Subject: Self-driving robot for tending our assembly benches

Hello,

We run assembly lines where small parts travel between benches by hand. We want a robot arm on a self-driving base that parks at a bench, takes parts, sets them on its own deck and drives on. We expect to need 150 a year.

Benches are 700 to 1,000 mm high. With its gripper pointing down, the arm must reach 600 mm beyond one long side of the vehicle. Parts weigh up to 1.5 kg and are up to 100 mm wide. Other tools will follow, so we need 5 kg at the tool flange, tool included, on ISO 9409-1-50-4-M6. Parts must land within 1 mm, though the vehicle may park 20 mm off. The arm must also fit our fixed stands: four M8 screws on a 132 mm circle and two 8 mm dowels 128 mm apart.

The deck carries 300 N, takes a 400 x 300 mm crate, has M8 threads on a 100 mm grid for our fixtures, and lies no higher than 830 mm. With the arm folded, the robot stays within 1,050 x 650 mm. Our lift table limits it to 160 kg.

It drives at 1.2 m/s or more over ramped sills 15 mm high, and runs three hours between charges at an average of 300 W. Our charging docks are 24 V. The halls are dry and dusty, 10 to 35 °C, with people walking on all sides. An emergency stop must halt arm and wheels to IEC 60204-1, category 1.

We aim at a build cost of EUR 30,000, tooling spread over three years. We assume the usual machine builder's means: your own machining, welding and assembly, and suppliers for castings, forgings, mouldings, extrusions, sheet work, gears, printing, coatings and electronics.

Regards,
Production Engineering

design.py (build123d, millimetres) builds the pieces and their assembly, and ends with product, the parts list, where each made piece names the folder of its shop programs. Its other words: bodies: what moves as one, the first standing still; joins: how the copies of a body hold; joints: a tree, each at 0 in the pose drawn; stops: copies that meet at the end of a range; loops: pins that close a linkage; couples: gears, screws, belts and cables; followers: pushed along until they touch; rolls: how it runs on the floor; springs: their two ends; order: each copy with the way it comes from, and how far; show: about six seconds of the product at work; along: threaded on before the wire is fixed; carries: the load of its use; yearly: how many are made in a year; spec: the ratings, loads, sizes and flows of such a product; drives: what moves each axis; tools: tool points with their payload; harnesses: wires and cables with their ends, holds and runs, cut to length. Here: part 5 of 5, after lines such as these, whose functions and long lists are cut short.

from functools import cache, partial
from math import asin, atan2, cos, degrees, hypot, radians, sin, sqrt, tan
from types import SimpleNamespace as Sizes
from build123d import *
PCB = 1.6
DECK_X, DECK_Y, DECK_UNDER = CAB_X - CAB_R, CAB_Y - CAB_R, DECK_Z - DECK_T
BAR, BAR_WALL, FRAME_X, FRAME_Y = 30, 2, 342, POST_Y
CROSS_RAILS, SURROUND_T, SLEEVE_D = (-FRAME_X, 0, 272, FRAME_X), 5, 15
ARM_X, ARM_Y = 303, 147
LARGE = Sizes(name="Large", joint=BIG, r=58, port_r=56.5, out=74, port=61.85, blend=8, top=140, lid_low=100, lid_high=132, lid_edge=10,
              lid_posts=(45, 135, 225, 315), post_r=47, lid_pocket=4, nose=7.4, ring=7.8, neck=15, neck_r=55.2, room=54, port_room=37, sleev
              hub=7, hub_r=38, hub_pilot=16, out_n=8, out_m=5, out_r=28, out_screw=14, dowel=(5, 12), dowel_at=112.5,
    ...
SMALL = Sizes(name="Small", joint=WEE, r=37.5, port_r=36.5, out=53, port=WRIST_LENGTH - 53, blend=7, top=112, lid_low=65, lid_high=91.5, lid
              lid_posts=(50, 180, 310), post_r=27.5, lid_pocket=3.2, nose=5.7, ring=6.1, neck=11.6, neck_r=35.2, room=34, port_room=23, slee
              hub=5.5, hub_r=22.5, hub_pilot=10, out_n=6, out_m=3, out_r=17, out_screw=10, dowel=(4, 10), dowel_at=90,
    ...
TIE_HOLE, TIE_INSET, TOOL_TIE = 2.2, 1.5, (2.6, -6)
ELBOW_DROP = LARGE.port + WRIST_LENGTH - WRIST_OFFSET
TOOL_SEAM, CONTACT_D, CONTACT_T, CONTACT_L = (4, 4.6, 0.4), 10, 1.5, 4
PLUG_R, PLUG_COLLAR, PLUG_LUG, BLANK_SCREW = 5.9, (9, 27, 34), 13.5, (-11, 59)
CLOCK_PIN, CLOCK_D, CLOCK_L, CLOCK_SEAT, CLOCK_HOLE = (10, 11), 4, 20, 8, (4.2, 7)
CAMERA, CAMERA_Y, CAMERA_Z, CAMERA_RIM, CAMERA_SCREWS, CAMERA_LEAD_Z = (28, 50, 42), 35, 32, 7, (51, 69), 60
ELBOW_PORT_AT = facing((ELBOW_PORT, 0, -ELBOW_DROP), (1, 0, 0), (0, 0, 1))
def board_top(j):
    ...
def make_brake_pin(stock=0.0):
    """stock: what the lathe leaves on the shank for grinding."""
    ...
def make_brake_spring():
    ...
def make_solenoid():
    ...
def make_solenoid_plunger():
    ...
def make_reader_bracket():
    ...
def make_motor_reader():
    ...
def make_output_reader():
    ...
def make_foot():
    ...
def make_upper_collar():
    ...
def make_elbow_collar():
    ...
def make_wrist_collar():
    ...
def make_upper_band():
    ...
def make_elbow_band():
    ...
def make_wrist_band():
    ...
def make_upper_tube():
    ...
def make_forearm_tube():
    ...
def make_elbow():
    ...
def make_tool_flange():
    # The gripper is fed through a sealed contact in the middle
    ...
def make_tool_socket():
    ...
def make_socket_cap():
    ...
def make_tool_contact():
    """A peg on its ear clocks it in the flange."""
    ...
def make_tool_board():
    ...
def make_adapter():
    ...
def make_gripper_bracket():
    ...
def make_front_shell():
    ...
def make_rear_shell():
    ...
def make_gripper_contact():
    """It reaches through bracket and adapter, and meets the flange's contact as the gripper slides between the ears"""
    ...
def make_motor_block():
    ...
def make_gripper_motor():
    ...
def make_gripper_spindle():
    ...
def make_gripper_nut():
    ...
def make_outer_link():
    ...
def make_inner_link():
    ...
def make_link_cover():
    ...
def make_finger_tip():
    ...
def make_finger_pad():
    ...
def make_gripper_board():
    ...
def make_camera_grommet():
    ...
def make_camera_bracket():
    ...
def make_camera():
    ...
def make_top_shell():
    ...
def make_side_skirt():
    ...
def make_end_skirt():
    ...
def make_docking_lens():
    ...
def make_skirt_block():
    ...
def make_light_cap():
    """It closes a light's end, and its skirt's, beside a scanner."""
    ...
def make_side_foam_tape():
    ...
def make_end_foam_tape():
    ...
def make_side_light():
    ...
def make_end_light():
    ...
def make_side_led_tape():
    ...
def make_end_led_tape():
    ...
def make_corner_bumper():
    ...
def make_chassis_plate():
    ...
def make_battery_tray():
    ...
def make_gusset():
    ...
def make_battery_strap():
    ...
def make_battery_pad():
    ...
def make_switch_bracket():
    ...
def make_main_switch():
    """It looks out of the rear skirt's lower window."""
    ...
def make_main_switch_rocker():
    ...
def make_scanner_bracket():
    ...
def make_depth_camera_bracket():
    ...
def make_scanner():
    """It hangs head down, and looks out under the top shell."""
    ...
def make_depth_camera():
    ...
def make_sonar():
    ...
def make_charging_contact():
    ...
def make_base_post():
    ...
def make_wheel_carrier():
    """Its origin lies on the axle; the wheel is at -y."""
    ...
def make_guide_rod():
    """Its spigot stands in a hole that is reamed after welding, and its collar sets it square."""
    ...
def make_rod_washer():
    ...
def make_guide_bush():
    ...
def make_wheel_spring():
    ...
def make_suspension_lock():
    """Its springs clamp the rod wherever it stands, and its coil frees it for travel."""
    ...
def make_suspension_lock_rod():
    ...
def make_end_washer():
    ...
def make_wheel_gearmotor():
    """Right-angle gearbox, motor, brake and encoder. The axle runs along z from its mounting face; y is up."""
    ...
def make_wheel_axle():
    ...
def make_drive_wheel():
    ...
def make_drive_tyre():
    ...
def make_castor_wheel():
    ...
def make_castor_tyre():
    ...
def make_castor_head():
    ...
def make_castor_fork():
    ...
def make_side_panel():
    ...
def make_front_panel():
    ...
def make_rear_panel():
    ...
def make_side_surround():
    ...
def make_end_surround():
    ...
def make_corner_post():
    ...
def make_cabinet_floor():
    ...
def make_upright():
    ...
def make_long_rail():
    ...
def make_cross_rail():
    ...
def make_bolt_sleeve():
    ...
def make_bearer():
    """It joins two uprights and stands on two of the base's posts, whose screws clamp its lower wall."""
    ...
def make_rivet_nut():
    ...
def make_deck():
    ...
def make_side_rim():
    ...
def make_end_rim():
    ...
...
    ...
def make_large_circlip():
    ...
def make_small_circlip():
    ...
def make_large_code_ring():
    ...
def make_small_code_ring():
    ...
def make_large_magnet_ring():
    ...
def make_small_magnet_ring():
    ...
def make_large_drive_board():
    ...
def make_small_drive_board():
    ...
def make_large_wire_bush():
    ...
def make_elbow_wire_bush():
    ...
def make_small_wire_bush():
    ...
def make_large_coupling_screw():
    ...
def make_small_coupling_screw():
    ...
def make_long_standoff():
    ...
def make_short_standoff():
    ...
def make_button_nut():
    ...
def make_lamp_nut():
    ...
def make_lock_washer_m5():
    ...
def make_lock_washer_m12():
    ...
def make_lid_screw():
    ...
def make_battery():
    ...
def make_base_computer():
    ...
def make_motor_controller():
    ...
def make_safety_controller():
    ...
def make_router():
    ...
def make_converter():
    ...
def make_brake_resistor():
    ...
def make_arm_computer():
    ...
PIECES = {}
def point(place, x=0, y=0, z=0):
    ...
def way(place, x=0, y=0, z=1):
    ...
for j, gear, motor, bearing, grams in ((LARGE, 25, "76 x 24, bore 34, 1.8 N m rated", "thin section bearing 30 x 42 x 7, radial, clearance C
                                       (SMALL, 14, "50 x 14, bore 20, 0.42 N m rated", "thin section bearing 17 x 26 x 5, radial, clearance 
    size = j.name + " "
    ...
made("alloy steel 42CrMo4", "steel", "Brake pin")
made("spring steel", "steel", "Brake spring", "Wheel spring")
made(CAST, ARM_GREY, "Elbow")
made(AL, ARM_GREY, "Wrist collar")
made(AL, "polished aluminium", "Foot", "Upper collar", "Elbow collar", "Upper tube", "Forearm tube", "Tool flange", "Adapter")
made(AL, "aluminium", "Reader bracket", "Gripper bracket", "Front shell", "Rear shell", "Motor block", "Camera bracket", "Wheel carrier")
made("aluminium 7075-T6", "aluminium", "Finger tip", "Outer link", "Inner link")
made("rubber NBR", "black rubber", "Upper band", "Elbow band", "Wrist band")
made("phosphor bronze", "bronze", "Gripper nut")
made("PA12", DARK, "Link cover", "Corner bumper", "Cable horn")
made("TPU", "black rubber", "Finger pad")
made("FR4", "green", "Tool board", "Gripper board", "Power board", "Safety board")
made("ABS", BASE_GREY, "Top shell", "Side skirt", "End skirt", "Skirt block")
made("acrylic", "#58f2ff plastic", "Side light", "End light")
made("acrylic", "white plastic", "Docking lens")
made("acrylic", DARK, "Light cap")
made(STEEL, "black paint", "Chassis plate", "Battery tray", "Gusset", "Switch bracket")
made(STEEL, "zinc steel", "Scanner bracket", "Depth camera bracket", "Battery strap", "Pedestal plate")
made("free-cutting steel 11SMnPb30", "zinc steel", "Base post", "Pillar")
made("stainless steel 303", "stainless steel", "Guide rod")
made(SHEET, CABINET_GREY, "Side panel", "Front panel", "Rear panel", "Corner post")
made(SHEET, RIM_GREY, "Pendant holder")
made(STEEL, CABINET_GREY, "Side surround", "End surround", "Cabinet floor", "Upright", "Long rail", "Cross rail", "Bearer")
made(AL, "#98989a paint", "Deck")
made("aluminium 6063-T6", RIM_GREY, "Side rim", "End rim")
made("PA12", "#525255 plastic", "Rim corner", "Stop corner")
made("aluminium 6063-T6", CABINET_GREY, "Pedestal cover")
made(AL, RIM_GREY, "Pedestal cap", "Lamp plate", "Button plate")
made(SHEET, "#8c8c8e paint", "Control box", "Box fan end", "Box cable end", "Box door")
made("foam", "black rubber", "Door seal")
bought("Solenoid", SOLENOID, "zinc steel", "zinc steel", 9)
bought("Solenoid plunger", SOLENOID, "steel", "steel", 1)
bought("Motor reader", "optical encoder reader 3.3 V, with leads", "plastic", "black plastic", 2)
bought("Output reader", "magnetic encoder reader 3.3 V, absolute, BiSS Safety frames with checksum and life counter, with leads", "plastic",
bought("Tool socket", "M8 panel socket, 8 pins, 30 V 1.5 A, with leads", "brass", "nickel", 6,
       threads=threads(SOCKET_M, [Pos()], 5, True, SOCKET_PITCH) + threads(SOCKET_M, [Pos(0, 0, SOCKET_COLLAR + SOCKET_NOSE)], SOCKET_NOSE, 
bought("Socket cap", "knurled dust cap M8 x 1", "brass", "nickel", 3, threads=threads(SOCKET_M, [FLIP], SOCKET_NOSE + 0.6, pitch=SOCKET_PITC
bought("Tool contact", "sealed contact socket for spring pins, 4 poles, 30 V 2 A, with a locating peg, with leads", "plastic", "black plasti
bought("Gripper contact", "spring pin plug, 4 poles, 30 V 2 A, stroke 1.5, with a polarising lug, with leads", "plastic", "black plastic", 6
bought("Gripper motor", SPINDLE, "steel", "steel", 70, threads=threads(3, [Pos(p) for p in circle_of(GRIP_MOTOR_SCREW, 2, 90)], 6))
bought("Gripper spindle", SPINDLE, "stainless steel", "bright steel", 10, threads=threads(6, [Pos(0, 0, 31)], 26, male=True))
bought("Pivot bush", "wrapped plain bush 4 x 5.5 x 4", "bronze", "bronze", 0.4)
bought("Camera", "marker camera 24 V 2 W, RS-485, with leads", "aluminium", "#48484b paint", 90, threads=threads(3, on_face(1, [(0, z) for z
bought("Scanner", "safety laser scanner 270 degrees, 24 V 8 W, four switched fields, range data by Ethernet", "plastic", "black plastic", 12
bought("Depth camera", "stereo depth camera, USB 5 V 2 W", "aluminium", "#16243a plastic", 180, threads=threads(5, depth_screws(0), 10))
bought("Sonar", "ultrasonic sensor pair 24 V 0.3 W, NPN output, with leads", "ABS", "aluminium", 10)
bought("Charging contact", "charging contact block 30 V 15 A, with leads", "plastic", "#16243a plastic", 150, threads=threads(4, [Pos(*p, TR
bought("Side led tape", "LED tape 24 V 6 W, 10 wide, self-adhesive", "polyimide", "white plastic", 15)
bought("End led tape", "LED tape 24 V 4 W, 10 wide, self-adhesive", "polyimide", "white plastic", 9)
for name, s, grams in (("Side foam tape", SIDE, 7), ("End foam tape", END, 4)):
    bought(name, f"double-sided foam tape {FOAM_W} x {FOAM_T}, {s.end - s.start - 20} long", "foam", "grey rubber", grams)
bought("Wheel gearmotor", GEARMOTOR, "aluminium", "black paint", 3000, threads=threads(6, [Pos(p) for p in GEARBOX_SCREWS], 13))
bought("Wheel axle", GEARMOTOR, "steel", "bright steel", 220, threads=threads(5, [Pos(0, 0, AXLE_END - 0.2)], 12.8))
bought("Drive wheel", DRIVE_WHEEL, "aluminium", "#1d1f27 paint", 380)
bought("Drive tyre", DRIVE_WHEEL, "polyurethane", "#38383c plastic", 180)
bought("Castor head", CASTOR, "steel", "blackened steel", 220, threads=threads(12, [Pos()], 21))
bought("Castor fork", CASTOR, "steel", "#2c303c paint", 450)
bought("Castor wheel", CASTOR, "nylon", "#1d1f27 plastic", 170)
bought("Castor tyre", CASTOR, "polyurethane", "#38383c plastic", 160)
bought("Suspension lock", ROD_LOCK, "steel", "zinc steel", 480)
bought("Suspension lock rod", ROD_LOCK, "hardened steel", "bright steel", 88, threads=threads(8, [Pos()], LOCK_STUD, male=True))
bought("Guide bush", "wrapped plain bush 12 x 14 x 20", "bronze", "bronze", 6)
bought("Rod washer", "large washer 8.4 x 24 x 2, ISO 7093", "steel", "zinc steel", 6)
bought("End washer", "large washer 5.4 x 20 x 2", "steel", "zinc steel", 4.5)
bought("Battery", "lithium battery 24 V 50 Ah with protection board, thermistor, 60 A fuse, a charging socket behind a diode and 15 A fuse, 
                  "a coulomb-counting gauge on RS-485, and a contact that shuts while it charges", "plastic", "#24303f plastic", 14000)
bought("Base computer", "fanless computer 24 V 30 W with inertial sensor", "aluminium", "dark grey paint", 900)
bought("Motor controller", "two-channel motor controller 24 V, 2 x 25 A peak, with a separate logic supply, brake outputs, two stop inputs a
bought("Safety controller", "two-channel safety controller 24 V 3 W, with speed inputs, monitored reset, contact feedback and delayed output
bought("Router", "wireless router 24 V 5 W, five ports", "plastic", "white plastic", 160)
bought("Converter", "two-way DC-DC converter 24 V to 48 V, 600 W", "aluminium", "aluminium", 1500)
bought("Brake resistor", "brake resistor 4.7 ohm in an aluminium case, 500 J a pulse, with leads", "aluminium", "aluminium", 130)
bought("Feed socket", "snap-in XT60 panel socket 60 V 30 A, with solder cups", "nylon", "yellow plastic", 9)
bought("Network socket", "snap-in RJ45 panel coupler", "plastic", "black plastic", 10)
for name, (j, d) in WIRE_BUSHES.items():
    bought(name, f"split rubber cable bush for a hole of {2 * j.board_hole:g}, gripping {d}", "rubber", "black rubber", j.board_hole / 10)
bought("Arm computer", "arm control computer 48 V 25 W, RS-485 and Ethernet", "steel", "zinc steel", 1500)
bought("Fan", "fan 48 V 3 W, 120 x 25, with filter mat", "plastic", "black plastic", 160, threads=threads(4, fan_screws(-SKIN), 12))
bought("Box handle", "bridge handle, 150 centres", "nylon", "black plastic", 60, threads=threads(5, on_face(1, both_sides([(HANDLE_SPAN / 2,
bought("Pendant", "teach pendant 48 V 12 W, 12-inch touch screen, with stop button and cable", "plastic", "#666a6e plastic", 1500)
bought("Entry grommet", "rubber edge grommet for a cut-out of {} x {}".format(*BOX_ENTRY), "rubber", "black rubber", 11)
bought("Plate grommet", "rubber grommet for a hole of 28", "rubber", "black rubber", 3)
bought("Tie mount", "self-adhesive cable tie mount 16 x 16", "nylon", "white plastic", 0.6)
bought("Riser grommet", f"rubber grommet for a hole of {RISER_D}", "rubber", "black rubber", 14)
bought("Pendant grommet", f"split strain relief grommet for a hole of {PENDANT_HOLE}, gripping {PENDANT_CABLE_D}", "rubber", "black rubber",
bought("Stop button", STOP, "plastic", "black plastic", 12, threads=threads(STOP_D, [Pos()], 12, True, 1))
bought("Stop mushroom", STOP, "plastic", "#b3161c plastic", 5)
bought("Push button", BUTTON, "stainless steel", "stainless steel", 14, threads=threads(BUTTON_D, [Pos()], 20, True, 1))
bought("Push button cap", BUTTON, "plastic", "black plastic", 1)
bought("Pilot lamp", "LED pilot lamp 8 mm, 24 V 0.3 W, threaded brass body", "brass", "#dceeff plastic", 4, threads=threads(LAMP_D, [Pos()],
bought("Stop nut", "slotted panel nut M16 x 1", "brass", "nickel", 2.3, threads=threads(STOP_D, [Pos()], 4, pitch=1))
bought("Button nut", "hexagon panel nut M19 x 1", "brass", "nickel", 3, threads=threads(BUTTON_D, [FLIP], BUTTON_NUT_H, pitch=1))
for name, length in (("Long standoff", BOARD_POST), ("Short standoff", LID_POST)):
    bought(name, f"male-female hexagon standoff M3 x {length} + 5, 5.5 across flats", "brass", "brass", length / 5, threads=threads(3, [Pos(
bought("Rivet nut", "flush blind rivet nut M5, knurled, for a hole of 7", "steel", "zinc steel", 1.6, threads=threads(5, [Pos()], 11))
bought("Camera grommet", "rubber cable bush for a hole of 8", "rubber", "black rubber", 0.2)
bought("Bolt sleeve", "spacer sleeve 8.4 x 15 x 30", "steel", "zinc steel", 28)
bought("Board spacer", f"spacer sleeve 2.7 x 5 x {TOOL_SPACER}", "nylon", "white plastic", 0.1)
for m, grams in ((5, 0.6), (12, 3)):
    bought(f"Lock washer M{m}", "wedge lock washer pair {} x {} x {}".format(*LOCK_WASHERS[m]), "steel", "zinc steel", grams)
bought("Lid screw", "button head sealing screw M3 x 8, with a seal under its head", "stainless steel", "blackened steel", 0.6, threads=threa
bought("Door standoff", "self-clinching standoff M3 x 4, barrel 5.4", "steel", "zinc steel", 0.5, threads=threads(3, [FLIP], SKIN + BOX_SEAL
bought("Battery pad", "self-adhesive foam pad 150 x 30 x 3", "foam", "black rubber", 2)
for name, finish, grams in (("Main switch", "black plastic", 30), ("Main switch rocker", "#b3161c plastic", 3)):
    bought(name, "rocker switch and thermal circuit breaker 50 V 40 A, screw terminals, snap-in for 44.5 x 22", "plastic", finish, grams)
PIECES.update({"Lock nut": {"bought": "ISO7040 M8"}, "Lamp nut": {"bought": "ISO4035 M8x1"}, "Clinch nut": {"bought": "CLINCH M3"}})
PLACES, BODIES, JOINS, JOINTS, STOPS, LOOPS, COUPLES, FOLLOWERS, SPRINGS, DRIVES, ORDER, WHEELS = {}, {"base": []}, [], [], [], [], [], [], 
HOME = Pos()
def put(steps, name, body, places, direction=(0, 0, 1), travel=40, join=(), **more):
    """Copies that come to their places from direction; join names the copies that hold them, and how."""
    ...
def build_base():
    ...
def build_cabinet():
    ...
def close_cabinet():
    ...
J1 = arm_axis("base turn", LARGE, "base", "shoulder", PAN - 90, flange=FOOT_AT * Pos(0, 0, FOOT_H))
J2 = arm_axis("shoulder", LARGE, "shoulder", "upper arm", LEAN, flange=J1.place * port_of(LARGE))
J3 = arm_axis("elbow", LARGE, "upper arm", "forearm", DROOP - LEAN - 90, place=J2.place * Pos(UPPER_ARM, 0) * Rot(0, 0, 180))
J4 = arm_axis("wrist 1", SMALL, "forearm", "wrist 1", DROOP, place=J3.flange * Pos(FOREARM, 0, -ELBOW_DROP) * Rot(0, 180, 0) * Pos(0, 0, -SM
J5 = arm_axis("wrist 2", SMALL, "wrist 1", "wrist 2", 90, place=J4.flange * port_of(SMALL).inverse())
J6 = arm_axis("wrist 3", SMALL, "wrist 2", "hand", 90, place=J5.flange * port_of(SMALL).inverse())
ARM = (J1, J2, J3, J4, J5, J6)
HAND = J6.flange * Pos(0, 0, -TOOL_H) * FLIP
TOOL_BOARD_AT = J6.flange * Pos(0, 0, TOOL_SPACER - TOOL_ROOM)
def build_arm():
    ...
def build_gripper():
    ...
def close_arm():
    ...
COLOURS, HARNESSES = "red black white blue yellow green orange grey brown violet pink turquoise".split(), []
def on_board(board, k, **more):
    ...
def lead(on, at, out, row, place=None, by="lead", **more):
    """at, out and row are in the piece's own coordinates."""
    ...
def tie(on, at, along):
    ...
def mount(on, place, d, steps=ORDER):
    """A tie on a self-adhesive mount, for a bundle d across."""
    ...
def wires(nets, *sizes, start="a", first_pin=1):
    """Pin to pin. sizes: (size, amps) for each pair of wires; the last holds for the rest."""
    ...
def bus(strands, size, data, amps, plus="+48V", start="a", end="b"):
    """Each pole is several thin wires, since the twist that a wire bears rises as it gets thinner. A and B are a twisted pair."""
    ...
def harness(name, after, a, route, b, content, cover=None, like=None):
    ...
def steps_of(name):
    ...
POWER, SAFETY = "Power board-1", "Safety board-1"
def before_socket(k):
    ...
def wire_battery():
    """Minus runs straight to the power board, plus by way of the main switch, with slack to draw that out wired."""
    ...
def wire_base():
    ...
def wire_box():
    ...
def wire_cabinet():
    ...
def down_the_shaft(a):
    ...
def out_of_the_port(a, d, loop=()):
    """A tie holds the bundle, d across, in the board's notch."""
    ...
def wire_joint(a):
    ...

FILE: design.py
def wire_arm():
    for a in ARM:
        wire_joint(a)
    tool, grip, rated = "Tool board-1", "Gripper board-1", {LARGE.name: {"amps": 17.5}, SMALL.name: {}}
    plug = lambda a, k, **more: on_board(a.board, k, fitted_in_place=True, **rated[a.j.name], **more)
    # The bus is held on both sides of each joint and twists one turn each way from the controller's zero. Over the cable tube alone that is
    # 3060 degrees a metre in shoulder and elbow and 4020 in the wrists; the shoulder's AWG24 bears 3440, and the AWG28 beyond it 4410.
    # Under the base joint it runs on down the pedestal: 1000 degrees a metre, where AWG20 bears 2550.
    heavy, light = partial(bus, 2, "AWG20", "AWG24"), partial(bus, 2, "AWG28", "AWG28")
    splice = lambda a, k: {"by": "splice", "body": a.case, "at": point(a.place * Pos(a.j.plugs[k - 1]), 18.9, 0, board_top(a.j) + 3.8), "along": way(a.place, 1, 0, 0)}
    through_shoulder = {"wires": [wire for start, end, *sizes in (("a", "h1", 2, "AWG20", None), ("h1", "h4", 4, "AWG24", "AWG24"), ("h4", "b", 2, "AWG20", None))
                                  for wire in bus(*sizes, 12, start=start, end=end)["wires"]]}
    way_down = [mount("Cross rail-3", Pos(CROSS_RAILS[2] + BAR / 2, ARM_Y + 4, DECK_UNDER - 18) * Rot(0, 90, 0), 5, steps_of("cabinet frame")), (318, 95, 572), before_socket(2)]
    harness("Arm cable", "@base turn joint", plug(J1, 1), down_the_shaft(J1) + way_down, on_board(SAFETY, 2, amps=16), heavy(12, "+48V>DRIVES"), "twisted")
    bend, thick, thin = [point(J3.flange, 14, 0, 12 - ELBOW_DROP), point(J3.flange * ELBOW_PORT_AT)], 3.8, 2.4
    loop = [(LARGE.sleeve + x, y, LARGE.out + z) for x, y, z in ((4, -14, 20), (4, -27, 0), (5, -18, -23), (6, 4, -28), (8, 19, -16), (12, 12, -1))]  # length to twist in
    links = ((J2, plug(J1, 2), [splice(J1, 2), *out_of_the_port(J1, thick, loop), *down_the_shaft(J2)[::-1], splice(J2, 1)], plug(J2, 1), through_shoulder),
             (J3, plug(J2, 2), out_of_the_port(J2, thick) + out_of_the_port(J3, thick)[::-1], plug(J3, 2), heavy(12)),
             (J4, on_board(J3.board, 7, fitted_in_place=True), down_the_shaft(J3) + bend + out_of_the_port(J4, thin)[::-1], plug(J4, 2), light(2.5, "WRISTS>+48V")),
             (J5, plug(J4, 1), down_the_shaft(J4) + out_of_the_port(J5, thin)[::-1], plug(J5, 2), light(2)),
             (J6, plug(J5, 1), down_the_shaft(J5) + out_of_the_port(J6, thin)[::-1], plug(J6, 2), light(1.5)))
    for a, *entry in links:
        harness(f"Bus to {a.name}", f"@{a.name} joint", *entry, "twisted")
    held = tie(tool, point(TOOL_BOARD_AT, 0, TOOL_TIE[1], PCB + 2.3), way(TOOL_BOARD_AT, 0, 1, 0))
    harness("Bus to tool", tool, plug(J6, 1, after="@tool flange"), [*down_the_shaft(J6), held], on_board(tool, 1), light(0.4, "+48V>FEED"), "twisted")
    harness("Tool socket leads", tool, lead("Tool socket-1", (0, 0, -5), (0, 0, -1), (1, 0, 0), pitch=0.6), [], on_board(tool, 2, fitted_in_place=True), wires("IN1 IN2 IN3 IN4 +24V OUT1 OUT2 GND", ("AWG30 PTFE", 0.6)))
    tool_wires = wires("+24V GND A B", ("AWG28 PTFE", 0.6))
    harness("Tool contact leads", tool, lead("Tool contact-1", (0, 0, CONTACT_L), (0, 0, 1), (0, 1, 0), pitch=1), [], on_board(tool, 3), tool_wires)
    harness("Gripper lead", "@rear shell", lead("Gripper contact-1", (0, 0, PLUG_COLLAR[2]), (0, 0, 1), (1, 0, 0), pitch=1), [point(HAND, 0, -5, 52)], on_board(grip, 1), tool_wires, "twisted")
    harness("Gripper motor leads", "@rear shell", lead("Gripper motor-1", (5, -5, -28), (0, 0, -1), (1, 0, 0)), [], on_board(grip, 2), wires("M1 M2 +3V3 GND ENC_A ENC_B", ("AWG28 PTFE", 0.6), ("AWG30 PTFE", 0.03)))
    harness("Camera lead", "@rear shell", lead("Camera-1", (0, -CAMERA_Y, CAMERA_LEAD_Z), (0, 1, 0), (1, 0, 0)), [point(HAND, 0, -12, CAMERA_LEAD_Z)], on_board(grip, 3, fitted_in_place=True), wires("+24V GND A B", ("AWG28 PTFE", 0.1)), "twisted")


build_base()
wire_battery()
wire_base()
put(ORDER, "Top shell", "base", HOME, travel=160)
build_cabinet()
build_arm()
build_gripper()
close_arm()
close_cabinet()
wire_box()
wire_cabinet()
wire_arm()


if __name__ == "__main__":
    part = cache(lambda make, *sizes: make(*sizes))
    assembly = Compound(children=[
        PLACES["Chassis plate"][0] * make_chassis_plate(),  # Chassis plate-1
        PLACES["Battery tray"][0] * make_battery_tray(),  # Battery tray-1
        *[place * part(make_gusset) for place in PLACES["Gusset"]],  # Gusset
        PLACES["Switch bracket"][0] * make_switch_bracket(),  # Switch bracket-1
        *[place * part(make_tie_mount) for place in PLACES["Tie mount"]],  # Tie mount
        PLACES["Main switch"][0] * make_main_switch(),  # Main switch-1
        PLACES["Main switch rocker"][0] * make_main_switch_rocker(),  # Main switch rocker-1
        *[place * part(make_plate_grommet) for place in PLACES["Plate grommet"]],  # Plate grommet
        *[place * part(make_base_post) for place in PLACES["Base post"]],  # Base post
        *[place * part(iso4762, 10, 20) for place in PLACES["Cap screw M10x20"]],  # Cap screw M10x20
        *[place * part(make_castor_head) for place in PLACES["Castor head"]],  # Castor head
        *[place * part(make_castor_fork) for place in PLACES["Castor fork"]],  # Castor fork
        *[place * part(make_castor_wheel) for place in PLACES["Castor wheel"]],  # Castor wheel
        *[place * part(make_castor_tyre) for place in PLACES["Castor tyre"]],  # Castor tyre
        *[place * part(make_lock_washer_m12) for place in PLACES["Lock washer M12"]],  # Lock washer M12
        *[place * part(iso4762, 12, 20) for place in PLACES["Cap screw M12x20"]],  # Cap screw M12x20
        *[place * part(make_wheel_carrier) for place in PLACES["Wheel carrier"]],  # Wheel carrier
        *[place * part(make_guide_bush) for place in PLACES["Guide bush"]],  # Guide bush
        *[place * part(make_wheel_gearmotor) for place in PLACES["Wheel gearmotor"]],  # Wheel gearmotor
        *[place * part(make_wheel_axle) for place in PLACES["Wheel axle"]],  # Wheel axle
        *[place * part(iso4762, 6, 25) for place in PLACES["Cap screw M6x25"]],  # Cap screw M6x25
        *[place * part(make_drive_wheel) for place in PLACES["Drive wheel"]],  # Drive wheel
        *[place * part(make_drive_tyre) for place in PLACES["Drive tyre"]],  # Drive tyre
        *[place * part(make_end_washer) for place in PLACES["End washer"]],  # End washer
        *[place * part(make_lock_washer_m5) for place in PLACES["Lock washer M5"]],  # Lock washer M5
        *[place * part(iso4762, 5, 12) for place in PLACES["Cap screw M5x12"]],  # Cap screw M5x12
        *[place * part(make_wheel_spring) for place in PLACES["Wheel spring"]],  # Wheel spring
        *[place * part(make_guide_rod) for place in PLACES["Guide rod"]],  # Guide rod
        *[place * part(make_rod_washer) for place in PLACES["Rod washer"]],  # Rod washer
        *[place * part(make_suspension_lock) for place in PLACES["Suspension lock"]],  # Suspension lock
        *[place * part(make_suspension_lock_rod) for place in PLACES["Suspension lock rod"]],  # Suspension lock rod
        *[place * part(iso4762, 8, 20) for place in PLACES["Cap screw M8x20"]],  # Cap screw M8x20
        PLACES["Charging contact"][0] * make_charging_contact(),  # Charging contact-1
        *[place * part(iso4762, 4, 8) for place in PLACES["Cap screw M4x8"]],  # Cap screw M4x8
        PLACES["Battery"][0] * make_battery(),  # Battery-1
        PLACES["Battery pad"][0] * make_battery_pad(),  # Battery pad-1
        PLACES["Battery strap"][0] * make_battery_strap(),  # Battery strap-1
        *[place * part(iso4762, 5, 10) for place in PLACES["Cap screw M5x10"]],  # Cap screw M5x10
        *[place * part(make_scanner_bracket) for place in PLACES["Scanner bracket"]],  # Scanner bracket
        *[place * part(iso7380, 5, 8) for place in PLACES["Button screw M5x8"]],  # Button screw M5x8
        *[place * part(make_scanner) for place in PLACES["Scanner"]],  # Scanner
        PLACES["Depth camera bracket"][0] * make_depth_camera_bracket(),  # Depth camera bracket-1
        PLACES["Depth camera"][0] * make_depth_camera(),  # Depth camera-1
        PLACES["Base computer"][0] * make_base_computer(),  # Base computer-1
        PLACES["Motor controller"][0] * make_motor_controller(),  # Motor controller-1
        PLACES["Safety controller"][0] * make_safety_controller(),  # Safety controller-1
        PLACES["Router"][0] * make_router(),  # Router-1
        *[place * part(make_short_standoff) for place in PLACES["Short standoff"]],  # Short standoff
        PLACES["Power board"][0] * make_power_board(),  # Power board-1
        *[place * part(iso7380, 3, 8) for place in PLACES["Button screw M3x8"]],  # Button screw M3x8
        *[place * part(make_corner_bumper) for place in PLACES["Corner bumper"]],  # Corner bumper
        *[place * part(make_side_skirt) for place in PLACES["Side skirt"]],  # Side skirt
        *[place * part(make_skirt_block) for place in PLACES["Skirt block"]],  # Skirt block
        *[place * part(tapping, 4.2, 16) for place in PLACES["Tapping screw 4.2x16"]],  # Tapping screw 4.2x16
        *[place * part(make_side_light) for place in PLACES["Side light"]],  # Side light
        *[place * part(make_side_foam_tape) for place in PLACES["Side foam tape"]],  # Side foam tape
        *[place * part(make_side_led_tape) for place in PLACES["Side led tape"]],  # Side led tape
        *[place * part(make_light_cap) for place in PLACES["Light cap"]],  # Light cap
        *[place * part(make_end_skirt) for place in PLACES["End skirt"]],  # End skirt
        *[place * part(make_docking_lens) for place in PLACES["Docking lens"]],  # Docking lens
        *[place * part(make_sonar) for place in PLACES["Sonar"]],  # Sonar
        *[place * part(make_end_light) for place in PLACES["End light"]],  # End light
        *[place * part(make_end_foam_tape) for place in PLACES["End foam tape"]],  # End foam tape
        *[place * part(make_end_led_tape) for place in PLACES["End led tape"]],  # End led tape
        PLACES["Top shell"][0] * make_top_shell(),  # Top shell-1
        PLACES["Cabinet floor"][0] * make_cabinet_floor(),  # Cabinet floor-1
        *[place * part(make_upright) for place in PLACES["Upright"]],  # Upright
        *[place * part(make_bearer) for place in PLACES["Bearer"]],  # Bearer
        *[place * part(make_long_rail) for place in PLACES["Long rail"]],  # Long rail
        *[place * part(make_cross_rail) for place in PLACES["Cross rail"]],  # Cross rail
        *[place * part(make_side_surround) for place in PLACES["Side surround"]],  # Side surround
        *[place * part(make_end_surround) for place in PLACES["End surround"]],  # End surround
        *[place * part(make_corner_post) for place in PLACES["Corner post"]],  # Corner post
        *[place * part(make_rivet_nut) for place in PLACES["Rivet nut"]],  # Rivet nut
        PLACES["Riser grommet"][0] * make_riser_grommet(),  # Riser grommet-1
        PLACES["Control box"][0] * make_control_box(),  # Control box-1
        PLACES["Box fan end"][0] * make_box_fan_end(),  # Box fan end-1
        PLACES["Box cable end"][0] * make_box_cable_end(),  # Box cable end-1
        *[place * part(make_clinch_nut) for place in PLACES["Clinch nut"]],  # Clinch nut
        *[place * part(make_door_standoff) for place in PLACES["Door standoff"]],  # Door standoff
        PLACES["Feed socket"][0] * make_feed_socket(),  # Feed socket-1
        PLACES["Network socket"][0] * make_network_socket(),  # Network socket-1
        PLACES["Entry grommet"][0] * make_entry_grommet(),  # Entry grommet-1
        PLACES["Box handle"][0] * make_box_handle(),  # Box handle-1
        PLACES["Fan"][0] * make_fan(),  # Fan-1
        PLACES["Converter"][0] * make_converter(),  # Converter-1
        PLACES["Arm computer"][0] * make_arm_computer(),  # Arm computer-1
        PLACES["Brake resistor"][0] * make_brake_resistor(),  # Brake resistor-1
        PLACES["Safety board"][0] * make_safety_board(),  # Safety board-1
        PLACES["Door seal"][0] * make_door_seal(),  # Door seal-1
        PLACES["Box door"][0] * make_box_door(),  # Box door-1
        PLACES["Deck"][0] * make_deck(),  # Deck-1
        *[place * part(make_side_rim) for place in PLACES["Side rim"]],  # Side rim
        *[place * part(make_stop_corner) for place in PLACES["Stop corner"]],  # Stop corner
        *[place * part(make_stop_button) for place in PLACES["Stop button"]],  # Stop button
        *[place * part(make_stop_mushroom) for place in PLACES["Stop mushroom"]],  # Stop mushroom
        *[place * part(make_stop_nut) for place in PLACES["Stop nut"]],  # Stop nut
        *[place * part(make_end_rim) for place in PLACES["End rim"]],  # End rim
        *[place * part(make_rim_corner) for place in PLACES["Rim corner"]],  # Rim corner
        *[place * part(iso4762, 5, 8) for place in PLACES["Cap screw M5x8"]],  # Cap screw M5x8
        PLACES["Pedestal plate"][0] * make_pedestal_plate(),  # Pedestal plate-1
        *[place * part(make_pillar) for place in PLACES["Pillar"]],  # Pillar
        *[place * part(iso10642, 8, 20) for place in PLACES["Sunk screw M8x20"]],  # Sunk screw M8x20
        *[place * part(iso4762, 8, 60) for place in PLACES["Cap screw M8x60"]],  # Cap screw M8x60
        *[place * part(make_bolt_sleeve) for place in PLACES["Bolt sleeve"]],  # Bolt sleeve
        *[place * part(make_lock_nut) for place in PLACES["Lock nut"]],  # Lock nut
        PLACES["Pedestal cover"][0] * make_pedestal_cover(),  # Pedestal cover-1
        PLACES["Lamp plate"][0] * make_lamp_plate(),  # Lamp plate-1
        *[place * part(make_pilot_lamp) for place in PLACES["Pilot lamp"]],  # Pilot lamp
        *[place * part(make_lamp_nut) for place in PLACES["Lamp nut"]],  # Lamp nut
        PLACES["Button plate"][0] * make_button_plate(),  # Button plate-1
        *[place * part(make_push_button) for place in PLACES["Push button"]],  # Push button
        *[place * part(make_push_button_cap) for place in PLACES["Push button cap"]],  # Push button cap
        *[place * part(make_button_nut) for place in PLACES["Button nut"]],  # Button nut
        PLACES["Pedestal cap"][0] * make_pedestal_cap(),  # Pedestal cap-1
        *[place * part(iso4762, 8, 30) for place in PLACES["Cap screw M8x30"]],  # Cap screw M8x30
        *[place * part(dowel, 8, 20) for place in PLACES["Dowel 8x20"]],  # Dowel 8x20
        PLACES["Foot"][0] * make_foot(),  # Foot-1
        *[place * part(iso4762, 8, 25) for place in PLACES["Cap screw M8x25"]],  # Cap screw M8x25
        *[place * part(make_large_coupling_screw) for place in PLACES["Large coupling screw"]],  # Large coupling screw
        *[place * part(make_large_housing) for place in PLACES["Large housing"]],  # Large housing
        *[place * part(make_large_stator) for place in PLACES["Large stator"]],  # Large stator
        *[place * part(make_large_windings) for place in PLACES["Large windings"]],  # Large windings
        *[place * part(make_large_motor_shaft) for place in PLACES["Large motor shaft"]],  # Large motor shaft
        *[place * part(make_large_rotor) for place in PLACES["Large rotor"]],  # Large rotor
        *[place * part(make_large_bearing_inner) for place in PLACES["Large bearing inner"]],  # Large bearing inner
        *[place * part(make_large_bearing_outer) for place in PLACES["Large bearing outer"]],  # Large bearing outer
        *[place * part(make_large_preload_washer) for place in PLACES["Large preload washer"]],  # Large preload washer
        *[place * part(make_large_inner_plate) for place in PLACES["Large inner plate"]],  # Large inner plate
        *[place * part(make_large_shaft_seal) for place in PLACES["Large shaft seal"]],  # Large shaft seal
        *[place * part(make_large_gear_case) for place in PLACES["Large gear case"]],  # Large gear case
        *[place * part(make_large_gear_output) for place in PLACES["Large gear output"]],  # Large gear output
        *[place * part(make_large_wave_generator) for place in PLACES["Large wave generator"]],  # Large wave generator
        *[place * part(iso4762, 4, 16) for place in PLACES["Cap screw M4x16"]],  # Cap screw M4x16
        *[place * part(make_large_seal_ring) for place in PLACES["Large seal ring"]],  # Large seal ring
        *[place * part(make_large_cover_ring) for place in PLACES["Large cover ring"]],  # Large cover ring
        *[place * part(make_large_output_flange) for place in PLACES["Large output flange"]],  # Large output flange
        *[place * part(make_large_cable_tube) for place in PLACES["Large cable tube"]],  # Large cable tube
        *[place * part(dowel, 5, 12) for place in PLACES["Dowel 5x12"]],  # Dowel 5x12
        *[place * part(iso10642, 5, 14) for place in PLACES["Sunk screw M5x14"]],  # Sunk screw M5x14
        *[place * part(iso4026, 3, 5) for place in PLACES["Grease plug M3x5"]],  # Grease plug M3x5
        *[place * part(make_brake_spring) for place in PLACES["Brake spring"]],  # Brake spring
        *[place * part(make_brake_pin) for place in PLACES["Brake pin"]],  # Brake pin
        *[place * part(make_large_brake_star) for place in PLACES["Large brake star"]],  # Large brake star
        *[place * part(make_large_wave_washer) for place in PLACES["Large wave washer"]],  # Large wave washer
        *[place * part(make_large_circlip) for place in PLACES["Large circlip"]],  # Large circlip
        *[place * part(make_large_code_ring) for place in PLACES["Large code ring"]],  # Large code ring
        *[place * part(make_large_tube_bearing_inner) for place in PLACES["Large tube bearing inner"]],  # Large tube bearing inner
        *[place * part(make_large_tube_bearing_outer) for place in PLACES["Large tube bearing outer"]],  # Large tube bearing outer
        *[place * part(make_large_magnet_ring) for place in PLACES["Large magnet ring"]],  # Large magnet ring
        *[place * part(make_solenoid) for place in PLACES["Solenoid"]],  # Solenoid
        *[place * part(make_solenoid_plunger) for place in PLACES["Solenoid plunger"]],  # Solenoid plunger
        *[place * part(iso4762, 2.5, 6) for place in PLACES["Cap screw M2.5x6"]],  # Cap screw M2.5x6
        *[place * part(make_reader_bracket) for place in PLACES["Reader bracket"]],  # Reader bracket
        *[place * part(make_motor_reader) for place in PLACES["Motor reader"]],  # Motor reader
        *[place * part(make_output_reader) for place in PLACES["Output reader"]],  # Output reader
        *[place * part(iso4762, 2.5, 20) for place in PLACES["Cap screw M2.5x20"]],  # Cap screw M2.5x20
        *[place * part(make_long_standoff) for place in PLACES["Long standoff"]],  # Long standoff
        *[place * part(make_large_drive_board) for place in PLACES["Large drive board"]],  # Large drive board
        *[place * part(make_large_wire_bush) for place in PLACES["Large wire bush"]],  # Large wire bush
        PLACES["Upper tube"][0] * make_upper_tube(),  # Upper tube-1
        *[place * part(make_upper_collar) for place in PLACES["Upper collar"]],  # Upper collar
        *[place * part(dowel, 3, 8) for place in PLACES["Dowel 3x8"]],  # Dowel 3x8
        *[place * part(make_upper_band) for place in PLACES["Upper band"]],  # Upper band
        PLACES["Elbow wire bush"][0] * make_elbow_wire_bush(),  # Elbow wire bush-1
        PLACES["Elbow"][0] * make_elbow(),  # Elbow-1
        PLACES["Forearm tube"][0] * make_forearm_tube(),  # Forearm tube-1
        PLACES["Elbow collar"][0] * make_elbow_collar(),  # Elbow collar-1
        PLACES["Elbow band"][0] * make_elbow_band(),  # Elbow band-1
        PLACES["Wrist collar"][0] * make_wrist_collar(),  # Wrist collar-1
        PLACES["Wrist band"][0] * make_wrist_band(),  # Wrist band-1
        *[place * part(make_small_housing) for place in PLACES["Small housing"]],  # Small housing
        *[place * part(make_small_stator) for place in PLACES["Small stator"]],  # Small stator
        *[place * part(make_small_windings) for place in PLACES["Small windings"]],  # Small windings
        *[place * part(make_small_motor_shaft) for place in PLACES["Small motor shaft"]],  # Small motor shaft
        *[place * part(make_small_rotor) for place in PLACES["Small rotor"]],  # Small rotor
        *[place * part(make_small_bearing_inner) for place in PLACES["Small bearing inner"]],  # Small bearing inner
        *[place * part(make_small_bearing_outer) for place in PLACES["Small bearing outer"]],  # Small bearing outer
        *[place * part(make_small_preload_washer) for place in PLACES["Small preload washer"]],  # Small preload washer
        *[place * part(make_small_inner_plate) for place in PLACES["Small inner plate"]],  # Small inner plate
        *[place * part(make_small_shaft_seal) for place in PLACES["Small shaft seal"]],  # Small shaft seal
        *[place * part(make_small_gear_case) for place in PLACES["Small gear case"]],  # Small gear case
        *[place * part(make_small_gear_output) for place in PLACES["Small gear output"]],  # Small gear output
        *[place * part(make_small_wave_generator) for place in PLACES["Small wave generator"]],  # Small wave generator
        *[place * part(iso4762, 3, 10) for place in PLACES["Cap screw M3x10"]],  # Cap screw M3x10
        *[place * part(make_small_seal_ring) for place in PLACES["Small seal ring"]],  # Small seal ring
        *[place * part(make_small_cover_ring) for place in PLACES["Small cover ring"]],  # Small cover ring
        *[place * part(make_small_output_flange) for place in PLACES["Small output flange"]],  # Small output flange
        *[place * part(make_small_cable_tube) for place in PLACES["Small cable tube"]],  # Small cable tube
        *[place * part(dowel, 4, 10) for place in PLACES["Dowel 4x10"]],  # Dowel 4x10
        *[place * part(iso10642, 3, 10) for place in PLACES["Sunk screw M3x10"]],  # Sunk screw M3x10
        *[place * part(make_small_brake_star) for place in PLACES["Small brake star"]],  # Small brake star
        *[place * part(make_small_wave_washer) for place in PLACES["Small wave washer"]],  # Small wave washer
        *[place * part(make_small_circlip) for place in PLACES["Small circlip"]],  # Small circlip
        *[place * part(make_small_code_ring) for place in PLACES["Small code ring"]],  # Small code ring
        *[place * part(make_small_tube_bearing_inner) for place in PLACES["Small tube bearing inner"]],  # Small tube bearing inner
        *[place * part(make_small_tube_bearing_outer) for place in PLACES["Small tube bearing outer"]],  # Small tube bearing outer
        *[place * part(make_small_magnet_ring) for place in PLACES["Small magnet ring"]],  # Small magnet ring
        *[place * part(make_small_drive_board) for place in PLACES["Small drive board"]],  # Small drive board
        *[place * part(make_small_wire_bush) for place in PLACES["Small wire bush"]],  # Small wire bush
        *[place * part(make_small_coupling_screw) for place in PLACES["Small coupling screw"]],  # Small coupling screw
        *[place * part(make_large_output_seal) for place in PLACES["Large output seal"]],  # Large output seal
        *[place * part(make_small_output_seal) for place in PLACES["Small output seal"]],  # Small output seal
        *[place * part(make_large_tube_liner) for place in PLACES["Large tube liner"]],  # Large tube liner
        *[place * part(make_small_tube_liner) for place in PLACES["Small tube liner"]],  # Small tube liner
        PLACES["Tool flange"][0] * make_tool_flange(),  # Tool flange-1
        PLACES["Tool contact"][0] * make_tool_contact(),  # Tool contact-1
        PLACES["Tool socket"][0] * make_tool_socket(),  # Tool socket-1
        PLACES["Socket cap"][0] * make_socket_cap(),  # Socket cap-1
        *[place * part(iso4762, 2.5, 5) for place in PLACES["Cap screw M2.5x5"]],  # Cap screw M2.5x5
        *[place * part(make_board_spacer) for place in PLACES["Board spacer"]],  # Board spacer
        PLACES["Tool board"][0] * make_tool_board(),  # Tool board-1
        *[place * part(iso4762, 2.5, 10) for place in PLACES["Cap screw M2.5x10"]],  # Cap screw M2.5x10
        *[place * part(dowel, 6, 12) for place in PLACES["Dowel 6x12"]],  # Dowel 6x12
        PLACES["Adapter"][0] * make_adapter(),  # Adapter-1
        *[place * part(dowel, CLOCK_D, CLOCK_L) for place in PLACES["Dowel 4x20"]],  # Dowel 4x20
        *[place * part(iso4762, 6, 16) for place in PLACES["Cap screw M6x16"]],  # Cap screw M6x16
        PLACES["Gripper bracket"][0] * make_gripper_bracket(),  # Gripper bracket-1
        *[place * part(iso10642, 4, 12) for place in PLACES["Sunk screw M4x12"]],  # Sunk screw M4x12
        PLACES["Motor block"][0] * make_motor_block(),  # Motor block-1
        PLACES["Gripper motor"][0] * make_gripper_motor(),  # Gripper motor-1
        PLACES["Gripper spindle"][0] * make_gripper_spindle(),  # Gripper spindle-1
        PLACES["Gripper nut"][0] * make_gripper_nut(),  # Gripper nut-1
        *[place * part(make_finger_tip) for place in PLACES["Finger tip"]],  # Finger tip
        *[place * part(make_pivot_bush) for place in PLACES["Pivot bush"]],  # Pivot bush
        *[place * part(make_finger_pad) for place in PLACES["Finger pad"]],  # Finger pad
        *[place * part(tapping, 2.2, 9.5) for place in PLACES["Tapping screw 2.2x9.5"]],  # Tapping screw 2.2x9.5
        *[place * part(make_outer_link) for place in PLACES["Outer link"]],  # Outer link
        *[place * part(dowel, 4, 32) for place in PLACES["Dowel 4x32"]],  # Dowel 4x32
        *[place * part(dowel, 4, 24) for place in PLACES["Dowel 4x24"]],  # Dowel 4x24
        *[place * part(dowel, 4, 22) for place in PLACES["Dowel 4x22"]],  # Dowel 4x22
        *[place * part(make_link_cover) for place in PLACES["Link cover"]],  # Link cover
        *[place * part(make_inner_link) for place in PLACES["Inner link"]],  # Inner link
        PLACES["Rear shell"][0] * make_rear_shell(),  # Rear shell-1
        PLACES["Gripper board"][0] * make_gripper_board(),  # Gripper board-1
        PLACES["Gripper contact"][0] * make_gripper_contact(),  # Gripper contact-1
        *[place * part(iso10642, 3, 8) for place in PLACES["Sunk screw M3x8"]],  # Sunk screw M3x8
        PLACES["Front shell"][0] * make_front_shell(),  # Front shell-1
        *[place * part(iso4026, 3, 3) for place in PLACES["Blanking screw M3x3"]],  # Blanking screw M3x3
        PLACES["Camera bracket"][0] * make_camera_bracket(),  # Camera bracket-1
        PLACES["Camera grommet"][0] * make_camera_grommet(),  # Camera grommet-1
        PLACES["Camera"][0] * make_camera(),  # Camera-1
        *[place * part(iso10642, 3, 25) for place in PLACES["Sunk screw M3x25"]],  # Sunk screw M3x25
        *[place * part(iso4762, 3, 20) for place in PLACES["Cap screw M3x20"]],  # Cap screw M3x20
        *[place * part(make_large_lid_gasket) for place in PLACES["Large lid gasket"]],  # Large lid gasket
        *[place * part(make_large_lid) for place in PLACES["Large lid"]],  # Large lid
        *[place * part(make_lid_screw) for place in PLACES["Lid screw"]],  # Lid screw
        *[place * part(make_small_lid_gasket) for place in PLACES["Small lid gasket"]],  # Small lid gasket
        *[place * part(make_small_lid) for place in PLACES["Small lid"]],  # Small lid
        PLACES["Rear panel"][0] * make_rear_panel(),  # Rear panel-1
        PLACES["Pendant holder"][0] * make_pendant_holder(),  # Pendant holder-1
        *[place * part(make_cable_horn) for place in PLACES["Cable horn"]],  # Cable horn
        PLACES["Pendant grommet"][0] * make_pendant_grommet(),  # Pendant grommet-1
        PLACES["Pendant"][0] * make_pendant(),  # Pendant-1
        PLACES["Front panel"][0] * make_front_panel(),  # Front panel-1
        *[place * part(make_side_panel) for place in PLACES["Side panel"]],  # Side panel
    ])

GRIP_SHUT, GRIP_OPEN = next(j["range"] for j in JOINTS if j["name"] == "grip")

product = {
    "name": "Mobile manipulator",
    "yearly": 150,
    "pieces": PIECES,
    "bodies": BODIES,
    "joins": JOINS,
    "joints": JOINTS,
    "stops": STOPS,
    "loops": LOOPS,
    "couples": COUPLES,
    "followers": FOLLOWERS,
    "springs": SPRINGS,
    "drives": DRIVES,
    "tools": [{"on": "Tool flange-1", "at": point(HAND), "payload_kg": 5}],
    "rolls": {"along": [-1, 0, 0], "wheels": WHEELS},  # it also steers, by the difference of its drive wheels' speeds
    "harnesses": HARNESSES,
    "order": ORDER,
    "carries": [{"on": ["Deck-1"], "newtons": 300}],
    "show": [{"light": True, "seconds": 0.3},
             {"move": {"roll": 400}, "seconds": 1.3},
             {"move": {"base turn": 80, "shoulder": 30, "elbow": -15, "wrist 1": 15, "wrist 2": 20, "wrist 3": 180, "grip": GRIP_OPEN}, "seconds": 1.6},
             {"move": {"shoulder": 40, "elbow": -5, "wrist 1": 35, "wrist 2": 0}, "seconds": 0.7},
             {"move": {"grip": GRIP_SHUT + 2}, "seconds": 1.1},
             {"move": {"base turn": 5, "shoulder": 18, "elbow": 10, "wrist 1": 28, "wrist 3": -180}, "seconds": 2.2},
             {"move": {"grip": 0}, "seconds": 0.8},
             {"move": {"base turn": 0, "shoulder": 0, "elbow": 0, "wrist 1": 0, "wrist 3": 0}, "seconds": 1.2}],
    "spec": {"grams": 148000, "volts": 24, "watts": 300, "run_hours": 3, "mates": [["Tool flange-1", "PCD 50"], ["Foot-1", "PCD 132"]]},
}
